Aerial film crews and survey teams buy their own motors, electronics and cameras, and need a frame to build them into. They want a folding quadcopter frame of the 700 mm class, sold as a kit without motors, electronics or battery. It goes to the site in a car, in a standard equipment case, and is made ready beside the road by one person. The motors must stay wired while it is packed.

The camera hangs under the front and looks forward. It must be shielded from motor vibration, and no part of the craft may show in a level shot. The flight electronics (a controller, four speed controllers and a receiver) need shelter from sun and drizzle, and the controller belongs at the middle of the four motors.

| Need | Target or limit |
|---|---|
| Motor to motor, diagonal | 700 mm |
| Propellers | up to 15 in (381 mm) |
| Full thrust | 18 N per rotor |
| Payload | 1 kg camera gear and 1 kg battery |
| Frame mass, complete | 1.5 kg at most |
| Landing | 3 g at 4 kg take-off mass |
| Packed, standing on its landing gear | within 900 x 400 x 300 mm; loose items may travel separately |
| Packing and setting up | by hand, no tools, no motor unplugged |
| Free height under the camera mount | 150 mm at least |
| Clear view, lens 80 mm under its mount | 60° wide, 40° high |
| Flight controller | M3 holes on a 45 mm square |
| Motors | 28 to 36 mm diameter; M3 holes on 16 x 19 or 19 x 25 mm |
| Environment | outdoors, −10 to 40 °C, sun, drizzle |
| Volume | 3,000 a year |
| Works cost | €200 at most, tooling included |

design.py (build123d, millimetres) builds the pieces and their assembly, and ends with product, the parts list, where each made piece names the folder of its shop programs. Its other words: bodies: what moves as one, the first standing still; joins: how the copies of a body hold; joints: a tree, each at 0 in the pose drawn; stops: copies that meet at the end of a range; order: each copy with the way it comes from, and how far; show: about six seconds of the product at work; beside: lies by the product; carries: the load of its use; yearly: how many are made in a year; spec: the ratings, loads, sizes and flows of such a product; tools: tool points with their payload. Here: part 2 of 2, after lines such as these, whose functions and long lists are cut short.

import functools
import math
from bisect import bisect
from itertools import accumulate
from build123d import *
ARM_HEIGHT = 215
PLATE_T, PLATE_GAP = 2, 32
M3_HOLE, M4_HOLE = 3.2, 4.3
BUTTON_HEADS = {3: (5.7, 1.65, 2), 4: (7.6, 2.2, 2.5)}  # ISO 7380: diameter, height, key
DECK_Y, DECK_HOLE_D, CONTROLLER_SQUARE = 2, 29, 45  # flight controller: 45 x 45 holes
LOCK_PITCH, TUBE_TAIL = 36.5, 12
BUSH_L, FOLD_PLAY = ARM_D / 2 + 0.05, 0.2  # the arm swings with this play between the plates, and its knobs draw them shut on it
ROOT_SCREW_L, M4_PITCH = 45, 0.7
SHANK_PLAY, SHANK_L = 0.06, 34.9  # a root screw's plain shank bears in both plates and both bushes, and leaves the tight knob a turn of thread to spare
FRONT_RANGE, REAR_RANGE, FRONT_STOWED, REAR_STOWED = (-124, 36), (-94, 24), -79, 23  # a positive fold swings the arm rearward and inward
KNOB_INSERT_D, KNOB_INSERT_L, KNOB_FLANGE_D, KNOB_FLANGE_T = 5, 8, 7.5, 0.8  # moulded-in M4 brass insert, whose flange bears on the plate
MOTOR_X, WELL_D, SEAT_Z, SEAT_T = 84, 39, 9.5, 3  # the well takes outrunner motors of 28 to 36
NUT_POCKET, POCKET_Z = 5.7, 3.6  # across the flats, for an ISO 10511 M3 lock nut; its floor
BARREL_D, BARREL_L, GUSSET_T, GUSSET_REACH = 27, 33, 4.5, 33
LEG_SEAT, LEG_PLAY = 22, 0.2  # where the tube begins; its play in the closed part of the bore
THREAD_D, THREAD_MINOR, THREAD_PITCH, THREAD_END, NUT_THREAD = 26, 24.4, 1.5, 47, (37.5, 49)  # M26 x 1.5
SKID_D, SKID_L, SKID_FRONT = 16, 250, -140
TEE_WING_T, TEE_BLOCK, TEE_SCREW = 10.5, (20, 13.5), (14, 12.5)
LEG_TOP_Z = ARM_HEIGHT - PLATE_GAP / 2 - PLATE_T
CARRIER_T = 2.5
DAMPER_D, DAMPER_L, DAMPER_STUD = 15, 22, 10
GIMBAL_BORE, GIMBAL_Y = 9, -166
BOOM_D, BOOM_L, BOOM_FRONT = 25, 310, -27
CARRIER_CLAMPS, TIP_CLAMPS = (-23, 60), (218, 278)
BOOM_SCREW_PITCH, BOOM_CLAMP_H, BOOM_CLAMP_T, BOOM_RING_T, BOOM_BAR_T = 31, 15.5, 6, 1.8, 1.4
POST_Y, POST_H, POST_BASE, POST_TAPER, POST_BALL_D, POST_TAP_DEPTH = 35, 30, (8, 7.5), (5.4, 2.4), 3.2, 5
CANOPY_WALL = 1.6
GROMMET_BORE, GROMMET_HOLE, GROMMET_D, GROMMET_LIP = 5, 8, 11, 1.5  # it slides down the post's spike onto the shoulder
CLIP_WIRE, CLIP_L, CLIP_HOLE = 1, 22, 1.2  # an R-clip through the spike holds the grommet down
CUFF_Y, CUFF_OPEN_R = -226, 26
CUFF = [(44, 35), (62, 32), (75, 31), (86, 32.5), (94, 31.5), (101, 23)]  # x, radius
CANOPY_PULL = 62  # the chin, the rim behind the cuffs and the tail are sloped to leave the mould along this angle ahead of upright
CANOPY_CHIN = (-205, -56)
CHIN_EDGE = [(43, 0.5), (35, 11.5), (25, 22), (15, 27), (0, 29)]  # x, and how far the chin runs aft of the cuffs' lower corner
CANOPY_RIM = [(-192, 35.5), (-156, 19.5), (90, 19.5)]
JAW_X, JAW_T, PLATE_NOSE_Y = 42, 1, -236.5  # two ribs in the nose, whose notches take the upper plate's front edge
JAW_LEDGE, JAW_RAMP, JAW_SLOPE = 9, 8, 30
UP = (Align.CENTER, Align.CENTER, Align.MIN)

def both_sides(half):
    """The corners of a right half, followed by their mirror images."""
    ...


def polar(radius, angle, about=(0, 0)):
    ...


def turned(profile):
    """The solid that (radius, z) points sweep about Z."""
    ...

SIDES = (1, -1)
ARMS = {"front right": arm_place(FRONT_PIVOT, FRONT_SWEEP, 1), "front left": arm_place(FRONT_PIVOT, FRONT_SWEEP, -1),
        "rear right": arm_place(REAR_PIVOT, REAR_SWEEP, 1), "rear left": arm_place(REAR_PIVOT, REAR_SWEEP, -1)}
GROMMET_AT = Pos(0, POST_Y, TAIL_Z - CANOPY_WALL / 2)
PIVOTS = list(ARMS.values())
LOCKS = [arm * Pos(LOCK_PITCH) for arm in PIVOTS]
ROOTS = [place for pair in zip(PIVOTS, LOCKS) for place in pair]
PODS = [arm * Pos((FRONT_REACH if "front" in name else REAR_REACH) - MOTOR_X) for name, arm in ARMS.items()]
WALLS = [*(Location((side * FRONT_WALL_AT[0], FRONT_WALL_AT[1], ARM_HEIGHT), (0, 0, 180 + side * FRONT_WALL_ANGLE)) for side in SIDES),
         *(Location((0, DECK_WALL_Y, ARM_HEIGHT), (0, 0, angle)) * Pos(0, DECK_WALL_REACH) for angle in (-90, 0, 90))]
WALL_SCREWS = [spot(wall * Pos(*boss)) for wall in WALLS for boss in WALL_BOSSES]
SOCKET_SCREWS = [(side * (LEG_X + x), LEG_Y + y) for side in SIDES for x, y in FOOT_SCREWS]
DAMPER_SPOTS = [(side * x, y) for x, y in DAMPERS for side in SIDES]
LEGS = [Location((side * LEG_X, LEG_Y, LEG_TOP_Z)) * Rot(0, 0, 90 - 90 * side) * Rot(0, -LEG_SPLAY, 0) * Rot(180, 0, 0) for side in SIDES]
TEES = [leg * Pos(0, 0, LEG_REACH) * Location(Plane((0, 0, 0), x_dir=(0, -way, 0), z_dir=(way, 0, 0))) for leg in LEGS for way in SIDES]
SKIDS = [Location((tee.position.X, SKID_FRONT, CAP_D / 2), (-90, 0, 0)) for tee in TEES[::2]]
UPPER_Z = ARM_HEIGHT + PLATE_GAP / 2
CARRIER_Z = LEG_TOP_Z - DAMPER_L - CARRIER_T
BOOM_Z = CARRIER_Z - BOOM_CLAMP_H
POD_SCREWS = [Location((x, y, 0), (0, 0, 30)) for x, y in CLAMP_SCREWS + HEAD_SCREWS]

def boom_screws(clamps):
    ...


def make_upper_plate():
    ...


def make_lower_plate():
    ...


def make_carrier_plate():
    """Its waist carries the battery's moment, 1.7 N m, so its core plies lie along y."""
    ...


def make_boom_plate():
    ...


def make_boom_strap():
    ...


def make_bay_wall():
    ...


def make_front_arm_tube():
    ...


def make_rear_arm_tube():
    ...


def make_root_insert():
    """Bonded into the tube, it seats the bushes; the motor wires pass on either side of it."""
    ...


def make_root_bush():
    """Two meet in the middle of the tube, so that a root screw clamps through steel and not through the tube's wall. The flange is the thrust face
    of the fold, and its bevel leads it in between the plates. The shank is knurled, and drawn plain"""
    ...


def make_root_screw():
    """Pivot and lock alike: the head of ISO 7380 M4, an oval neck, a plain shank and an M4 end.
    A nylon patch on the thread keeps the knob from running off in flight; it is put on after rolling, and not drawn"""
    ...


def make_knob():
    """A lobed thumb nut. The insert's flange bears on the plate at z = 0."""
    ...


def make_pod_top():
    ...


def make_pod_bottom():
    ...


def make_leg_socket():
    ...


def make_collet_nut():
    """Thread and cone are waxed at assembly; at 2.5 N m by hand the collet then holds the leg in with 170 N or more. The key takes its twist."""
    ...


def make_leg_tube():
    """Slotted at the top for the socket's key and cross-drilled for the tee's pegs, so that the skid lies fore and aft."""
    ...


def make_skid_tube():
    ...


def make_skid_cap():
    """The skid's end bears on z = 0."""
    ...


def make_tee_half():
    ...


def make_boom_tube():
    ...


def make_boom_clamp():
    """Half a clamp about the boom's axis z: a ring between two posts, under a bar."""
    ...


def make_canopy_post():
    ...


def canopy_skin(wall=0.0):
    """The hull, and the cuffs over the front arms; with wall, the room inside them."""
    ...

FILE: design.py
def canopy_opening(reach=500):
    """All that lies behind and below the rim, seen from the side. The chin's edge is drawn from below, so that it ends square to its wall."""
    about, wide = (CUFF_Y, 0), max(radius for x, radius in CUFF) + 1
    low, high = 176 + CANOPY_PULL, CANOPY_PULL + 3
    corner, chin, tail = polar(wide - 1.5, low, about), CANOPY_CHIN, CANOPY_RIM[-1]
    with BuildPart() as opening:
        with BuildSketch(Plane.YZ):
            with BuildLine():
                mouth = ThreePointArc(*(polar(CUFF_OPEN_R, angle, about) for angle in (low, 150, high)))
                rim = FilletPolyline(mouth @ 1, polar(wide, high, about), *CANOPY_RIM, radius=8)
                Polyline(tail, polar(reach, CANOPY_PULL, tail), (2 * reach, -reach), (0, -2 * reach), polar(reach, 180 + CANOPY_PULL, chin), chin, corner, mouth @ 0)
            make_face()
        extrude(amount=reach, both=True)
        with BuildSketch(Plane((0, *corner), x_dir=(1, 0, 0), z_dir=(0, *polar(1, CANOPY_PULL))).offset(5)):
            with BuildLine():
                edge = Spline(*both_sides(CHIN_EDGE))
                Polyline(edge @ 0, *both_sides([(reach / 2, CHIN_EDGE[0][1]), (reach / 2, reach / 5)]), edge @ 1)
            make_face()
        extrude(amount=reach / 2, dir=(0, *polar(-1, CANOPY_PULL)))
    return opening.part


def canopy_jaws():
    """On each side a rib with a notch: its ledge rests on the upper plate and its ramp lies under the same plate, so the tail can be lifted over the post without
    moving the nose. The nose comes free only 6 further forward, which the post forbids."""
    top, pull = PLATE_GAP / 2 + PLATE_T, polar(1, 90 + CANOPY_PULL)
    edge = (PLATE_NOSE_Y, PLATE_GAP / 2)
    ledge, ramp = (PLATE_NOSE_Y + JAW_LEDGE, top), polar(JAW_RAMP, -JAW_SLOPE, edge)
    throat = polar(PLATE_T / math.sin(math.radians(JAW_SLOPE)), 180 - JAW_SLOPE, edge)
    with BuildPart() as jaw:
        with BuildSketch(Plane((JAW_X, *polar(5, -JAW_SLOPE, ramp)), x_dir=(1, 0, 0), z_dir=(0, *pull))):
            Rectangle(JAW_T, 140)
        extrude(amount=70, taper=-0.55)
        with BuildSketch(Plane.YZ):
            Polygon(ledge, polar(55, 125, ledge), polar(60, 180, edge), polar(55, 215, ramp), ramp, throat, align=None)
            for tip in (ledge, ramp):
                fillet(vertices().sort_by_distance((*tip, 0))[0], 0.8)
        extrude(amount=2 * JAW_X, mode=Mode.INTERSECT)
    return [jaw.part, jaw.part.mirror(Plane.YZ)]


def make_canopy():
    with BuildPart() as canopy:
        add(canopy_skin())
        for hollow in (canopy_opening(), canopy_skin(CANOPY_WALL)):
            add(hollow.cut(*canopy_jaws()), mode=Mode.SUBTRACT)
        with Locations(GROMMET_AT):
            Cylinder(GROMMET_HOLE / 2, 4 * CANOPY_WALL, mode=Mode.SUBTRACT)
    return canopy.part


# ================================================================ bought parts
def cap_screw(length):
    """M3 socket head: ISO 4762, and the thread-forming screws with the same head."""
    with BuildPart() as screw:
        add(turned([(0, -length), (1.15, -length), (1.5, 0.35 - length), (1.5, 0), (2.75, 0), (2.75, 2.7), (2.5, 3), (0, 3)]))
        with BuildSketch(Plane.XY.offset(3)):
            RegularPolygon(1.25, 6, major_radius=False)
        extrude(amount=-1.6, mode=Mode.SUBTRACT)
    return screw.part


def button_head(d):
    """The head of ISO 7380, standing on z = 0."""
    head, high, key = BUTTON_HEADS[d]
    with BuildPart() as button:
        with BuildSketch(Plane.XZ):
            with BuildLine():
                crown = RadiusArc((head / 2, 0.15 * high), (0.2 * head, high), -0.55 * head)
                Polyline(crown @ 1, (0, high), (0, 0), (head / 2, 0), crown @ 0)
            make_face()
        revolve(axis=Axis.Z)
        with BuildSketch(Plane.XY.offset(high)):
            RegularPolygon(key / 2, 6, major_radius=False)
        extrude(amount=-0.6 * high, mode=Mode.SUBTRACT)
    return button.part


def button_screw(d, length):
    """ISO 7380."""
    with BuildPart() as screw:
        add([button_head(d), turned([(0, -length), (0.39 * d, -length), (d / 2, 0.12 * d - length), (d / 2, 0), (0, 0)])])
    return screw.part


def lock_nut(d, flats, high, collar):
    """ISO 10511, with a nylon insert."""
    corner = flats / math.sqrt(3)
    with BuildPart() as nut:
        with BuildSketch():
            RegularPolygon(flats / 2, 6, major_radius=False)
        extrude(amount=high)
        add(turned([(0, 0), (flats / 2 - 0.05, 0), (corner + 0.05, 0.38), (corner + 0.05, high - 0.38), (flats / 2 - 0.05, high), (0, high)]), mode=Mode.INTERSECT)
        with Locations((0, 0, high)):
            Cone(0.47 * flats, 0.4 * flats, collar, align=UP)
        Cylinder(d / 2, high + collar, align=UP, mode=Mode.SUBTRACT)
    return nut.part


def make_knob_insert():
    """The flange is plain inside, and leads the screw in."""
    body_r, flange, lead = KNOB_INSERT_D / 2, KNOB_FLANGE_D / 2, -KNOB_FLANGE_T
    return turned([(M4_HOLE / 2 + 0.2, 0), (flange, 0), (flange, lead), (body_r, lead), (body_r, -KNOB_INSERT_L), (2, -KNOB_INSERT_L), (2, lead)])


def make_rubber_mount():
    """A bobbin with a tapped hole on top, at z = 0, and a stud below."""
    end = DAMPER_L + DAMPER_STUD
    return turned([(0, -6), (2, -6), (2, 0), (DAMPER_D / 2, 0), (DAMPER_D / 2, -DAMPER_L), (2, -DAMPER_L), (2, 0.5 - end), (1.5, -end), (0, -end)])


def make_grommet():
    """About the middle of its groove."""
    bore, groove, rim, half = GROMMET_BORE / 2, GROMMET_HOLE / 2, GROMMET_D / 2, CANOPY_WALL / 2
    end = half + GROMMET_LIP
    upper = [(bore, end - 0.5), (bore + 0.5, end), (rim - 0.8, end), (rim, end - 0.7), (rim, half), (groove, half)]
    return turned([*upper, *((r, -z) for r, z in reversed(upper))])


def make_canopy_clip():
    """An R-clip in the XY plane. Its straight leg passes through the post at the origin, and its waved leg springs round the spike."""
    bow, eye = POST_TAPER[0] / 2 + CLIP_WIRE / 2, 0.3 * CLIP_L
    with BuildPart() as clip:
        with BuildLine() as wire:
            FilletPolyline((eye, 0), (eye - CLIP_L, 0), (eye - CLIP_L, eye), (2 * eye - CLIP_L, eye), (-bow - 2, 1.2), (0, bow + 0.4), (bow + 1, 1.2), (eye + 1, bow), radius=2)
        with BuildSketch(Plane(wire.line @ 0, z_dir=wire.line % 0)):
            Circle(CLIP_WIRE / 2)
        sweep(path=wire.line)
    return clip.part


# ================================================================ assembly
DOWN = Rot(180, 0, 0)
ALONG_ARM = Pos(-TUBE_TAIL) * Rot(0, 90, 0)
KNOBS = [root * Pos(0, 0, LEG_TOP_Z - ARM_HEIGHT) * DOWN for root in ROOTS]
TEE_SCREWS = [tee * Pos(*TEE_SCREW) for tee in TEES]
TIP_Z = BOOM_Z - BOOM_CLAMP_H - PLATE_T
# In use the canopy's origin lies at (0, 0, ARM_HEIGHT): its notches are slid onto the upper plate, its grommet is pressed down on the post's shoulder,
# and the clip goes through the post. It comes off for folding, and is set down on its chin and tail, with the clip beside it.
CANOPY_OFF = Location((100, -440, -1.2), (0, 0, -90)) * Rot(-13.2, 0, 0)
CLIP_OFF = Pos(215, -440, CLIP_WIRE / 2)

if __name__ == "__main__":
    wall, insert, bush, knob, knob_insert = make_bay_wall(), make_root_insert(), make_root_bush(), make_knob(), make_knob_insert()
    front_tube, rear_tube, pod_top, pod_bottom = make_front_arm_tube(), make_rear_arm_tube(), make_pod_top(), make_pod_bottom()
    socket, collet_nut, leg_tube, tee_half, skid, cap = make_leg_socket(), make_collet_nut(), make_leg_tube(), make_tee_half(), make_skid_tube(), make_skid_cap()
    mount, clamp, strap = make_rubber_mount(), make_boom_clamp(), make_boom_strap()
    forming_screw, clamp_screw, nut, carrier_nut = cap_screw(8), cap_screw(12), lock_nut(3, 5.5, 2.4, 1.6), lock_nut(4, 7, 3.2, 1.8)
    root_screw, mount_screw, boom_screw = make_root_screw(), button_screw(4, 6), cap_screw(40)
    over = PLATE_GAP / 2 + PLATE_T
    assembly = Compound(children=[
        Pos(0, 0, LEG_TOP_Z) * make_lower_plate(),  # Lower plate-1
        Pos(0, 0, UPPER_Z) * make_upper_plate(),  # Upper plate-1
        *[place * wall for place in WALLS],  # Bay wall
        *[Pos(x, y, LEG_TOP_Z) * DOWN * forming_screw for x, y in WALL_SCREWS],  # Wall screw
        *[Pos(x, y, UPPER_Z + PLATE_T) * forming_screw for x, y in WALL_SCREWS],  # Wall screw
        Pos(0, POST_Y, UPPER_Z + PLATE_T) * make_canopy_post(),  # Canopy post-1
        Pos(0, POST_Y, UPPER_Z) * DOWN * button_screw(3, 6),  # Post screw, thread lock-1
        *[arm * ALONG_ARM * front_tube for arm in PIVOTS[:2]],  # Front arm tube
        *[arm * ALONG_ARM * rear_tube for arm in PIVOTS[2:]],  # Rear arm tube
        *[arm * insert for arm in PIVOTS],  # Root insert
        *[root * flip * Pos(0, 0, BUSH_L) * bush for root in ROOTS for flip in (Pos(), DOWN)],  # Root bush
        *[place * Pos(0, 0, over) * root_screw for place in PIVOTS],  # Pivot screw, nylon patch
        *[place * Pos(0, 0, over) * root_screw for place in LOCKS],  # Lock screw, nylon patch
        *[place * knob for place in KNOBS],  # Knob
        *[place * DOWN * knob_insert for place in KNOBS],  # Knob insert
        *[pod * pod_top for pod in PODS],  # Pod top
        *[pod * pod_bottom for pod in PODS],  # Pod bottom
        *[pod * place * Pos(0, 0, POCKET_Z) * clamp_screw for pod in PODS for place in POD_SCREWS],  # Pod screw
        *[pod * place * Pos(0, 0, -POCKET_Z) * DOWN * nut for pod in PODS for place in POD_SCREWS],  # Pod nut
        *[leg * socket for leg in LEGS],  # Leg socket
        *[Pos(x, y, LEG_TOP_Z + PLATE_T) * forming_screw for x, y in SOCKET_SCREWS],  # Socket screw
        *[leg * collet_nut for leg in LEGS],  # Collet nut
        *[leg * Pos(0, 0, LEG_SEAT) * leg_tube for leg in LEGS],  # Leg tube
        *[place * tee_half for place in TEES],  # Tee half
        *[place * Pos(0, 0, POCKET_Z) * clamp_screw for place in TEE_SCREWS],  # Tee screw
        *[place * Pos(0, 0, -POCKET_Z) * Rot(0, 0, 30) * DOWN * nut for place in TEE_SCREWS],  # Tee nut
        *[place * skid for place in SKIDS],  # Skid tube
        *[place * end * cap for place in SKIDS for end in (Pos(), Pos(0, 0, SKID_L) * DOWN)],  # Skid cap
        *[Pos(x, y, LEG_TOP_Z) * mount for x, y in DAMPER_SPOTS],  # Rubber mount
        *[Pos(x, y, LEG_TOP_Z + PLATE_T) * mount_screw for x, y in DAMPER_SPOTS],  # Mount screw, thread lock
        Pos(0, 0, CARRIER_Z) * make_carrier_plate(),  # Carrier plate-1
        *[Pos(x, y, CARRIER_Z) * DOWN * carrier_nut for x, y in DAMPER_SPOTS],  # Carrier nut
        Location((0, BOOM_FRONT, BOOM_Z), (-90, 0, 0)) * make_boom_tube(),  # Boom tube-1
        *[Location((0, y, BOOM_Z), (90 * way, 0, 0)) * clamp for y in CARRIER_CLAMPS + TIP_CLAMPS for way in SIDES],  # Boom clamp
        Pos(0, sum(TIP_CLAMPS) / 2, TIP_Z) * make_boom_plate(),  # Boom plate-1
        *[Pos(0, y, CARRIER_Z) * strap for y in TIP_CLAMPS],  # Boom strap
        *[Pos(x, y, TIP_Z + PLATE_T) * DOWN * boom_screw for x, y in boom_screws(CARRIER_CLAMPS)],  # Boom screw
        *[Pos(x, y, TIP_Z) * DOWN * boom_screw for x, y in boom_screws(TIP_CLAMPS)],  # Boom screw
        *[Pos(x, y, CARRIER_Z + CARRIER_T) * nut for x, y in boom_screws(CARRIER_CLAMPS)],  # Boom nut
        *[Pos(x, y, CARRIER_Z + PLATE_T) * nut for x, y in boom_screws(TIP_CLAMPS)],  # Boom nut
        CANOPY_OFF * make_canopy(),  # Canopy-1
        CANOPY_OFF * GROMMET_AT * make_grommet(),  # Grommet-1
        CLIP_OFF * make_canopy_clip(),  # Canopy clip-1
    ])


# ================================================================ product
def copies(name, first, last=None):
    return [f"{name}-{k}" for k in range(first, (last or first) + 1)]


def made(name, material, finish, **more):
    return {name: {"folder": name.lower().replace(" ", "_"), "material": material, "finish": finish, **more}}


def thread(male, d, pitch, z0, z1):
    return [{"male": male, "d": d, "pitch": pitch, "from": [0, 0, z0], "to": [0, 0, z1]}]


CARBON = "phenolic laminate"
# The core plies under the twill, in degrees from y or from a tube's axis, and the modulus that they give
LAY_UPS = {"plate": "0/45/-45/90, 45 GPa", "carrier": "0/0/0/90, 95 GPa along y", "tube": "0/0/90, 85 GPa along the axis"}
WHITE, BLACK, PLATE_LOOK, TUBE_LOOK = "#f0f0f4 plastic", "#1c1c1e plastic", "#38383f plastic", "#242427 plastic"
ROOT_SCREW = {"folder": "root_screw", "material": "stainless steel 304", "finish": "stainless steel", "threads": thread(True, 4, M4_PITCH, -SHANK_L - 1, -ROOT_SCREW_L)}
FORMING_SCREW = {"bought": "socket head thread-forming screw for plastics 3x8", "material": "stainless steel 304", "finish": "stainless steel", "grams": 0.8, "threads": thread(True, 3, -1.1, 0, -8)}

pieces = {
    **made("Upper plate", CARBON, PLATE_LOOK), **made("Lower plate", CARBON, PLATE_LOOK), **made("Carrier plate", CARBON, PLATE_LOOK),
    **made("Boom plate", CARBON, PLATE_LOOK), **made("Boom strap", CARBON, PLATE_LOOK),
    **made("Front arm tube", CARBON, TUBE_LOOK), **made("Rear arm tube", CARBON, TUBE_LOOK), **made("Leg tube", CARBON, TUBE_LOOK),
    **made("Skid tube", CARBON, TUBE_LOOK), **made("Boom tube", CARBON, TUBE_LOOK),
    **made("Bay wall", "ASA", WHITE), **made("Canopy", "ASA", WHITE), **made("Root insert", "PA6-GF30", WHITE),
    **made("Pod top", "PA6-GF30", WHITE), **made("Pod bottom", "PA6-GF30", WHITE), **made("Tee half", "PA6-GF30", WHITE),
    **made("Leg socket", "PA6-GF30", WHITE, threads=thread(True, THREAD_D, THREAD_PITCH, BARREL_L + 1.5 * THREAD_PITCH, THREAD_END)),
    **made("Collet nut", "PA6-GF30", WHITE, threads=thread(False, THREAD_D, THREAD_PITCH, *NUT_THREAD)),
    **made("Knob", "PA6-GF30", BLACK), **made("Boom clamp", "PA6-GF30", BLACK), **made("Skid cap", "rubber EPDM", "black rubber"),
    **made("Root bush", "stainless steel 304", "stainless steel"), **made("Canopy post", "aluminium 6061-T6", "black anodised aluminium"),
    "Wall screw": FORMING_SCREW, "Socket screw": FORMING_SCREW,
    "Pivot screw, nylon patch": ROOT_SCREW, "Lock screw, nylon patch": ROOT_SCREW,
    "Knob insert": {"bought": f"flanged brass moulding insert M4x{KNOB_INSERT_L}", "material": "brass C360", "finish": "brass", "grams": 0.6,
                    "threads": thread(False, 4, M4_PITCH, -KNOB_FLANGE_T, -KNOB_INSERT_L)},
    "Post screw, thread lock": {"bought": "ISO7380 M3x6", "finish": "stainless steel"},
    "Pod screw": {"bought": "ISO4762 M3x12", "finish": "blackened stainless steel"}, "Pod nut": {"bought": "ISO10511 M3", "finish": "blackened stainless steel"},
    "Tee screw": {"bought": "ISO4762 M3x12", "finish": "stainless steel"}, "Tee nut": {"bought": "ISO10511 M3", "finish": "stainless steel"},
    "Boom screw": {"bought": "ISO4762 M3x40", "finish": "blackened stainless steel"}, "Boom nut": {"bought": "ISO10511 M3", "finish": "blackened stainless steel"},
    "Rubber mount": {"bought": f"rubber bobbin mount {DAMPER_D}x{DAMPER_L} M4 male/female", "material": "rubber", "finish": "black rubber", "grams": 9,
                     "threads": thread(False, 4, M4_PITCH, 0, -6) + thread(True, 4, M4_PITCH, -DAMPER_L, -DAMPER_L - DAMPER_STUD)},
    "Mount screw, thread lock": {"bought": "ISO7380 M4x6", "finish": "stainless steel"}, "Carrier nut": {"bought": "ISO10511 M4", "finish": "stainless steel"},
    "Grommet": {"bought": f"EPDM grommet {GROMMET_BORE}x{GROMMET_HOLE}x{GROMMET_D}, groove {CANOPY_WALL}", "material": "rubber", "finish": "black rubber", "grams": 0.3},
    "Canopy clip": {"bought": f"R-clip {CLIP_WIRE}x{CLIP_L}", "material": "stainless steel 304", "finish": "stainless steel", "grams": 0.3},
}

X, Y, Z = [1, 0, 0], [0, 1, 0], [0, 0, 1]
BELOW = [0, 0, -1]
GIMBAL_AT, BATTERY_AT = [0, GIMBAL_Y, CARRIER_Z], [0, sum(TIP_CLAMPS) / 2, TIP_Z]
KNOB_FREE = round((ROOT_SCREW_L - PLATE_GAP - 2 * PLATE_T + 1) / M4_PITCH) * 360  # after these turns the knob has left its screw
SCREW_OUT = ROOT_SCREW_L + 1
KNOB_OFF = round((SCREW_OUT + 6) / M4_PITCH) * 360


def put(names, way=None, travel=None, **more):
    return {"put": names, **({"from": list(way), "travel": travel} if way else {}), **more}


def toward(place, way):
    """A direction of a placed piece, in the product's frame."""
    return list((place * Pos(*way)).position - place.position)


# The carrier gives about 1 mm on its mounts, and the pivot knobs turn to set the folds' drag; both count as fixed to the frame
bodies, joints, stops, joins, order = {"frame": ["Lower plate-1"]}, [], [], [], []
order += [put(["Lower plate-1"]), put(copies("Leg socket", 1, 2), BELOW, 20), put(copies("Socket screw", 1, 10), Z, 15),
          put(copies("Rubber mount", 1, 4), BELOW, 20), put(copies("Mount screw, thread lock", 1, 4), Z, 15),
          put(copies("Bay wall", 1, 5), Z, 20), put(copies("Wall screw", 1, 15), BELOW, 12),
          {"group": "upper plate", "steps": [put(["Upper plate-1"]), put(["Canopy post-1"], Z, 10), put(["Post screw, thread lock-1"], BELOW, 10)]}, put(["@upper plate"], Z, 20),
          put(copies("Wall screw", 16, 30), Z, 12)]

ARM_TUBES = [*copies("Front arm tube", 1, 2), *copies("Rear arm tube", 1, 2)]
for k, (name, arm) in enumerate(ARMS.items(), 1):
    front, arm_tube, root_insert, top, bottom = k < 3, ARM_TUBES[k - 1], f"Root insert-{k}", f"Pod top-{k}", f"Pod bottom-{k}"
    bushes, screws, nuts = copies("Root bush", 4 * k - 3, 4 * k), copies("Pod screw", 7 * k - 6, 7 * k), copies("Pod nut", 7 * k - 6, 7 * k)
    bodies[f"{name} arm"] = [arm_tube, root_insert, top, bottom, *bushes, *screws, *nuts]
    bodies[f"{name} lock screw"] = [f"Lock screw, nylon patch-{k}"]
    bodies[f"{name} lock knob"] = [f"Knob-{2 * k}", f"Knob insert-{2 * k}"]
    lock, reach = list(LOCKS[k - 1].position), FRONT_RANGE if front else REAR_RANGE
    joints += [
        {"name": f"{name} screw", "type": "slide", "on": "frame", "moves": f"{name} lock screw", "at": lock, "axis": Z, "range": [0, SCREW_OUT], "comes_out": True,
         "after": {f"{name} knob": KNOB_OFF}, "holds_by": "hand"},
        {"name": f"{name} knob", "type": "screw", "on": f"{name} lock screw", "moves": f"{name} lock knob", "at": lock, "axis": BELOW, "pitch": M4_PITCH, "range": [0, KNOB_OFF], "comes_out": True},
        {"name": f"{name} fold", "type": "hinge", "on": "frame", "moves": f"{name} arm", "at": list(arm.position), "axis": Z if k % 2 else BELOW, "range": list(reach),
         "after": {f"{name} knob": KNOB_OFF, f"{name} screw": SCREW_OUT}, "holds_by": [bushes[0], "Upper plate-1"]}]
    # Inward a bay wall stops the arm. Forward it has no stop of its own, and meets the next arm where that is still spread.
    stops += [{"joint": f"{name} fold", "at": reach[1], "between": [arm_tube, f"Bay wall-{(1, 2, 3, 5)[k - 1]}"]},
              {"joint": f"{name} fold", "at": reach[0], "between": [arm_tube, ARM_TUBES[2 - k] if front else f"Pod top-{k - 2}"]}]
    # The shells clamp the tube between them, and their pegs key it; the clamp is listed from shell to shell
    joins += [*([copy, root_insert, "press"] for copy in bushes), [root_insert, arm_tube, "glue"], [top, bottom, "clamp"]]
    # One hand slides the finished arm in between the plates, and holds it while the other drops in its two screws.
    order += [{"group": name, "steps": [put([arm_tube]), put([root_insert], toward(arm, (-1, 0, 0)), 60), put(bushes[::2], Z, 18), put(bushes[1::2], BELOW, 18),
                                        put([bottom], BELOW, 30), put([top], Z, 30), put(nuts, BELOW, 25), put(screws, Z, 35)]},
              put([f"@{name}"], toward(arm, X), 100), put([f"Pivot screw, nylon patch-{k}"], Z, 55), put([f"Lock screw, nylon patch-{k}"], Z, 55)]

for k in range(1, 9):
    joins.append([f"Knob insert-{k}", f"Knob-{k}", "overmould"])
    order += [{"group": f"knob {k}", "steps": [put([f"Knob-{k}"]), put([f"Knob insert-{k}"], Z, 12)]}, put([f"@knob {k}"], BELOW, 16)]

for k, leg in enumerate(LEGS, 1):
    down, out, back = toward(leg, Z), toward(leg, X), toward(leg, (-1, 0, 0))
    leg_copy, skid_copy, halves, caps = f"Leg tube-{k}", f"Skid tube-{k}", copies("Tee half", 2 * k - 1, 2 * k), copies("Skid cap", 2 * k - 1, 2 * k)
    # The socket's clamp is a collet that its nut closes. Both tee halves clamp both tubes, and their pegs key the leg; one half is listed
    joins += [[f"Leg socket-{k}", leg_copy, "clamp"], *([halves[0], held, "clamp"] for held in (leg_copy, skid_copy)), *([copy, skid_copy, "press"] for copy in caps)]
    order += [put([f"Collet nut-{k}"], down, 30),
              {"group": f"leg {k}", "steps": [put([halves[1]]), put([skid_copy], out, 20), put([leg_copy], out, 20), put([halves[0]], out, 20),
                                              put([f"Tee nut-{2 * k - 1}"], back, 12), put([f"Tee screw-{2 * k - 1}"], out, 22),
                                              put([f"Tee nut-{2 * k}"], out, 12), put([f"Tee screw-{2 * k}"], back, 22), put([caps[0]], (0, -1, 0), 30), put([caps[1]], Y, 30)]},
              put([f"@leg {k}"], down, 60)]

joins += [*([f"Boom clamp-{k}", "Boom tube-1", "clamp"] for k in (1, 5)), ["Grommet-1", "Canopy-1", "snap"]]
boom_clamps = copies("Boom clamp", 1, 8)
order += [{"group": "carrier", "steps": [put(["Carrier plate-1"]), put(boom_clamps[0:4:2], BELOW, 20), put(["Boom tube-1"], BELOW, 20), put(boom_clamps[1:4:2], BELOW, 20),
                                         put(copies("Boom screw", 1, 4), BELOW, 45), put(copies("Boom nut", 1, 4), Z, 10),
                                         put(boom_clamps[4::2], Z, 20), put(boom_clamps[5::2], BELOW, 20), put(["Boom plate-1"], BELOW, 10), put(copies("Boom strap", 1, 2), Z, 10),
                                         put(copies("Boom screw", 5, 8), BELOW, 45), put(copies("Boom nut", 5, 8), Z, 10)]},
          put(["@carrier"], BELOW, 40), put(copies("Carrier nut", 1, 4), BELOW, 12),
          {"group": "canopy", "steps": [put(["Canopy-1"]), put(["Grommet-1"], Z, 8)]}, put(["@canopy"], Z, 40), put(["Canopy clip-1"], Z, 10)]

for name, held, place in (("canopy", ["Canopy-1", "Grommet-1"], CANOPY_OFF), ("canopy clip", ["Canopy clip-1"], CLIP_OFF)):
    bodies[name] = held
    joints.append({"name": name, "type": "slide", "on": "frame", "moves": name, "at": list(place.position), "axis": Z, "range": [0, 30], "loose": True})


def each(joint, front, rear=None):
    return {f"{name} {joint}": front if "front" in name or rear is None else rear for name in ARMS}


product = {
    "name": "Folding carbon quadcopter frame",
    "yearly": 3000,
    "pieces": pieces,
    "bodies": bodies,
    "joins": joins,
    "joints": joints,
    "stops": stops,
    "order": order,
    "beside": ["Canopy-1", "Grommet-1", "Canopy clip-1"],
    # For a lighter camera, or none, the boom plate's clamps are slid forward along the boom until the craft balances.
    "tools": [{"on": "Carrier plate-1", "at": GIMBAL_AT, "payload_kg": 1}, {"on": "Boom plate-1", "at": BATTERY_AT, "payload_kg": 1}],
    "carries": [{"on": ["Carrier plate-1"], "newtons": 10}, {"on": ["Boom plate-1"], "newtons": 10}],
    "show": [{"move": each("knob", KNOB_FREE), "seconds": 0.8}, {"move": each("screw", SCREW_OUT) | each("knob", KNOB_OFF), "seconds": 0.5},
             {"move": each("fold", FRONT_STOWED, REAR_STOWED), "seconds": 2}, {"move": each("fold", 0), "seconds": 2},
             {"move": each("screw", 0) | each("knob", KNOB_FREE), "seconds": 0.5}, {"move": each("knob", 0), "seconds": 0.8}],
    "spec": {"grams": 1485, "use": "outdoor", "mates": [["Lower plate-1", f"holes {CONTROLLER_SQUARE}"]],
             "loads": [{"on": f"Pod top-{k}", "newtons": 18, "way": Z, "at": list((pod * Pos(MOTOR_X, 0, SEAT_Z)).position)} for k, pod in enumerate(PODS, 1)]},
}
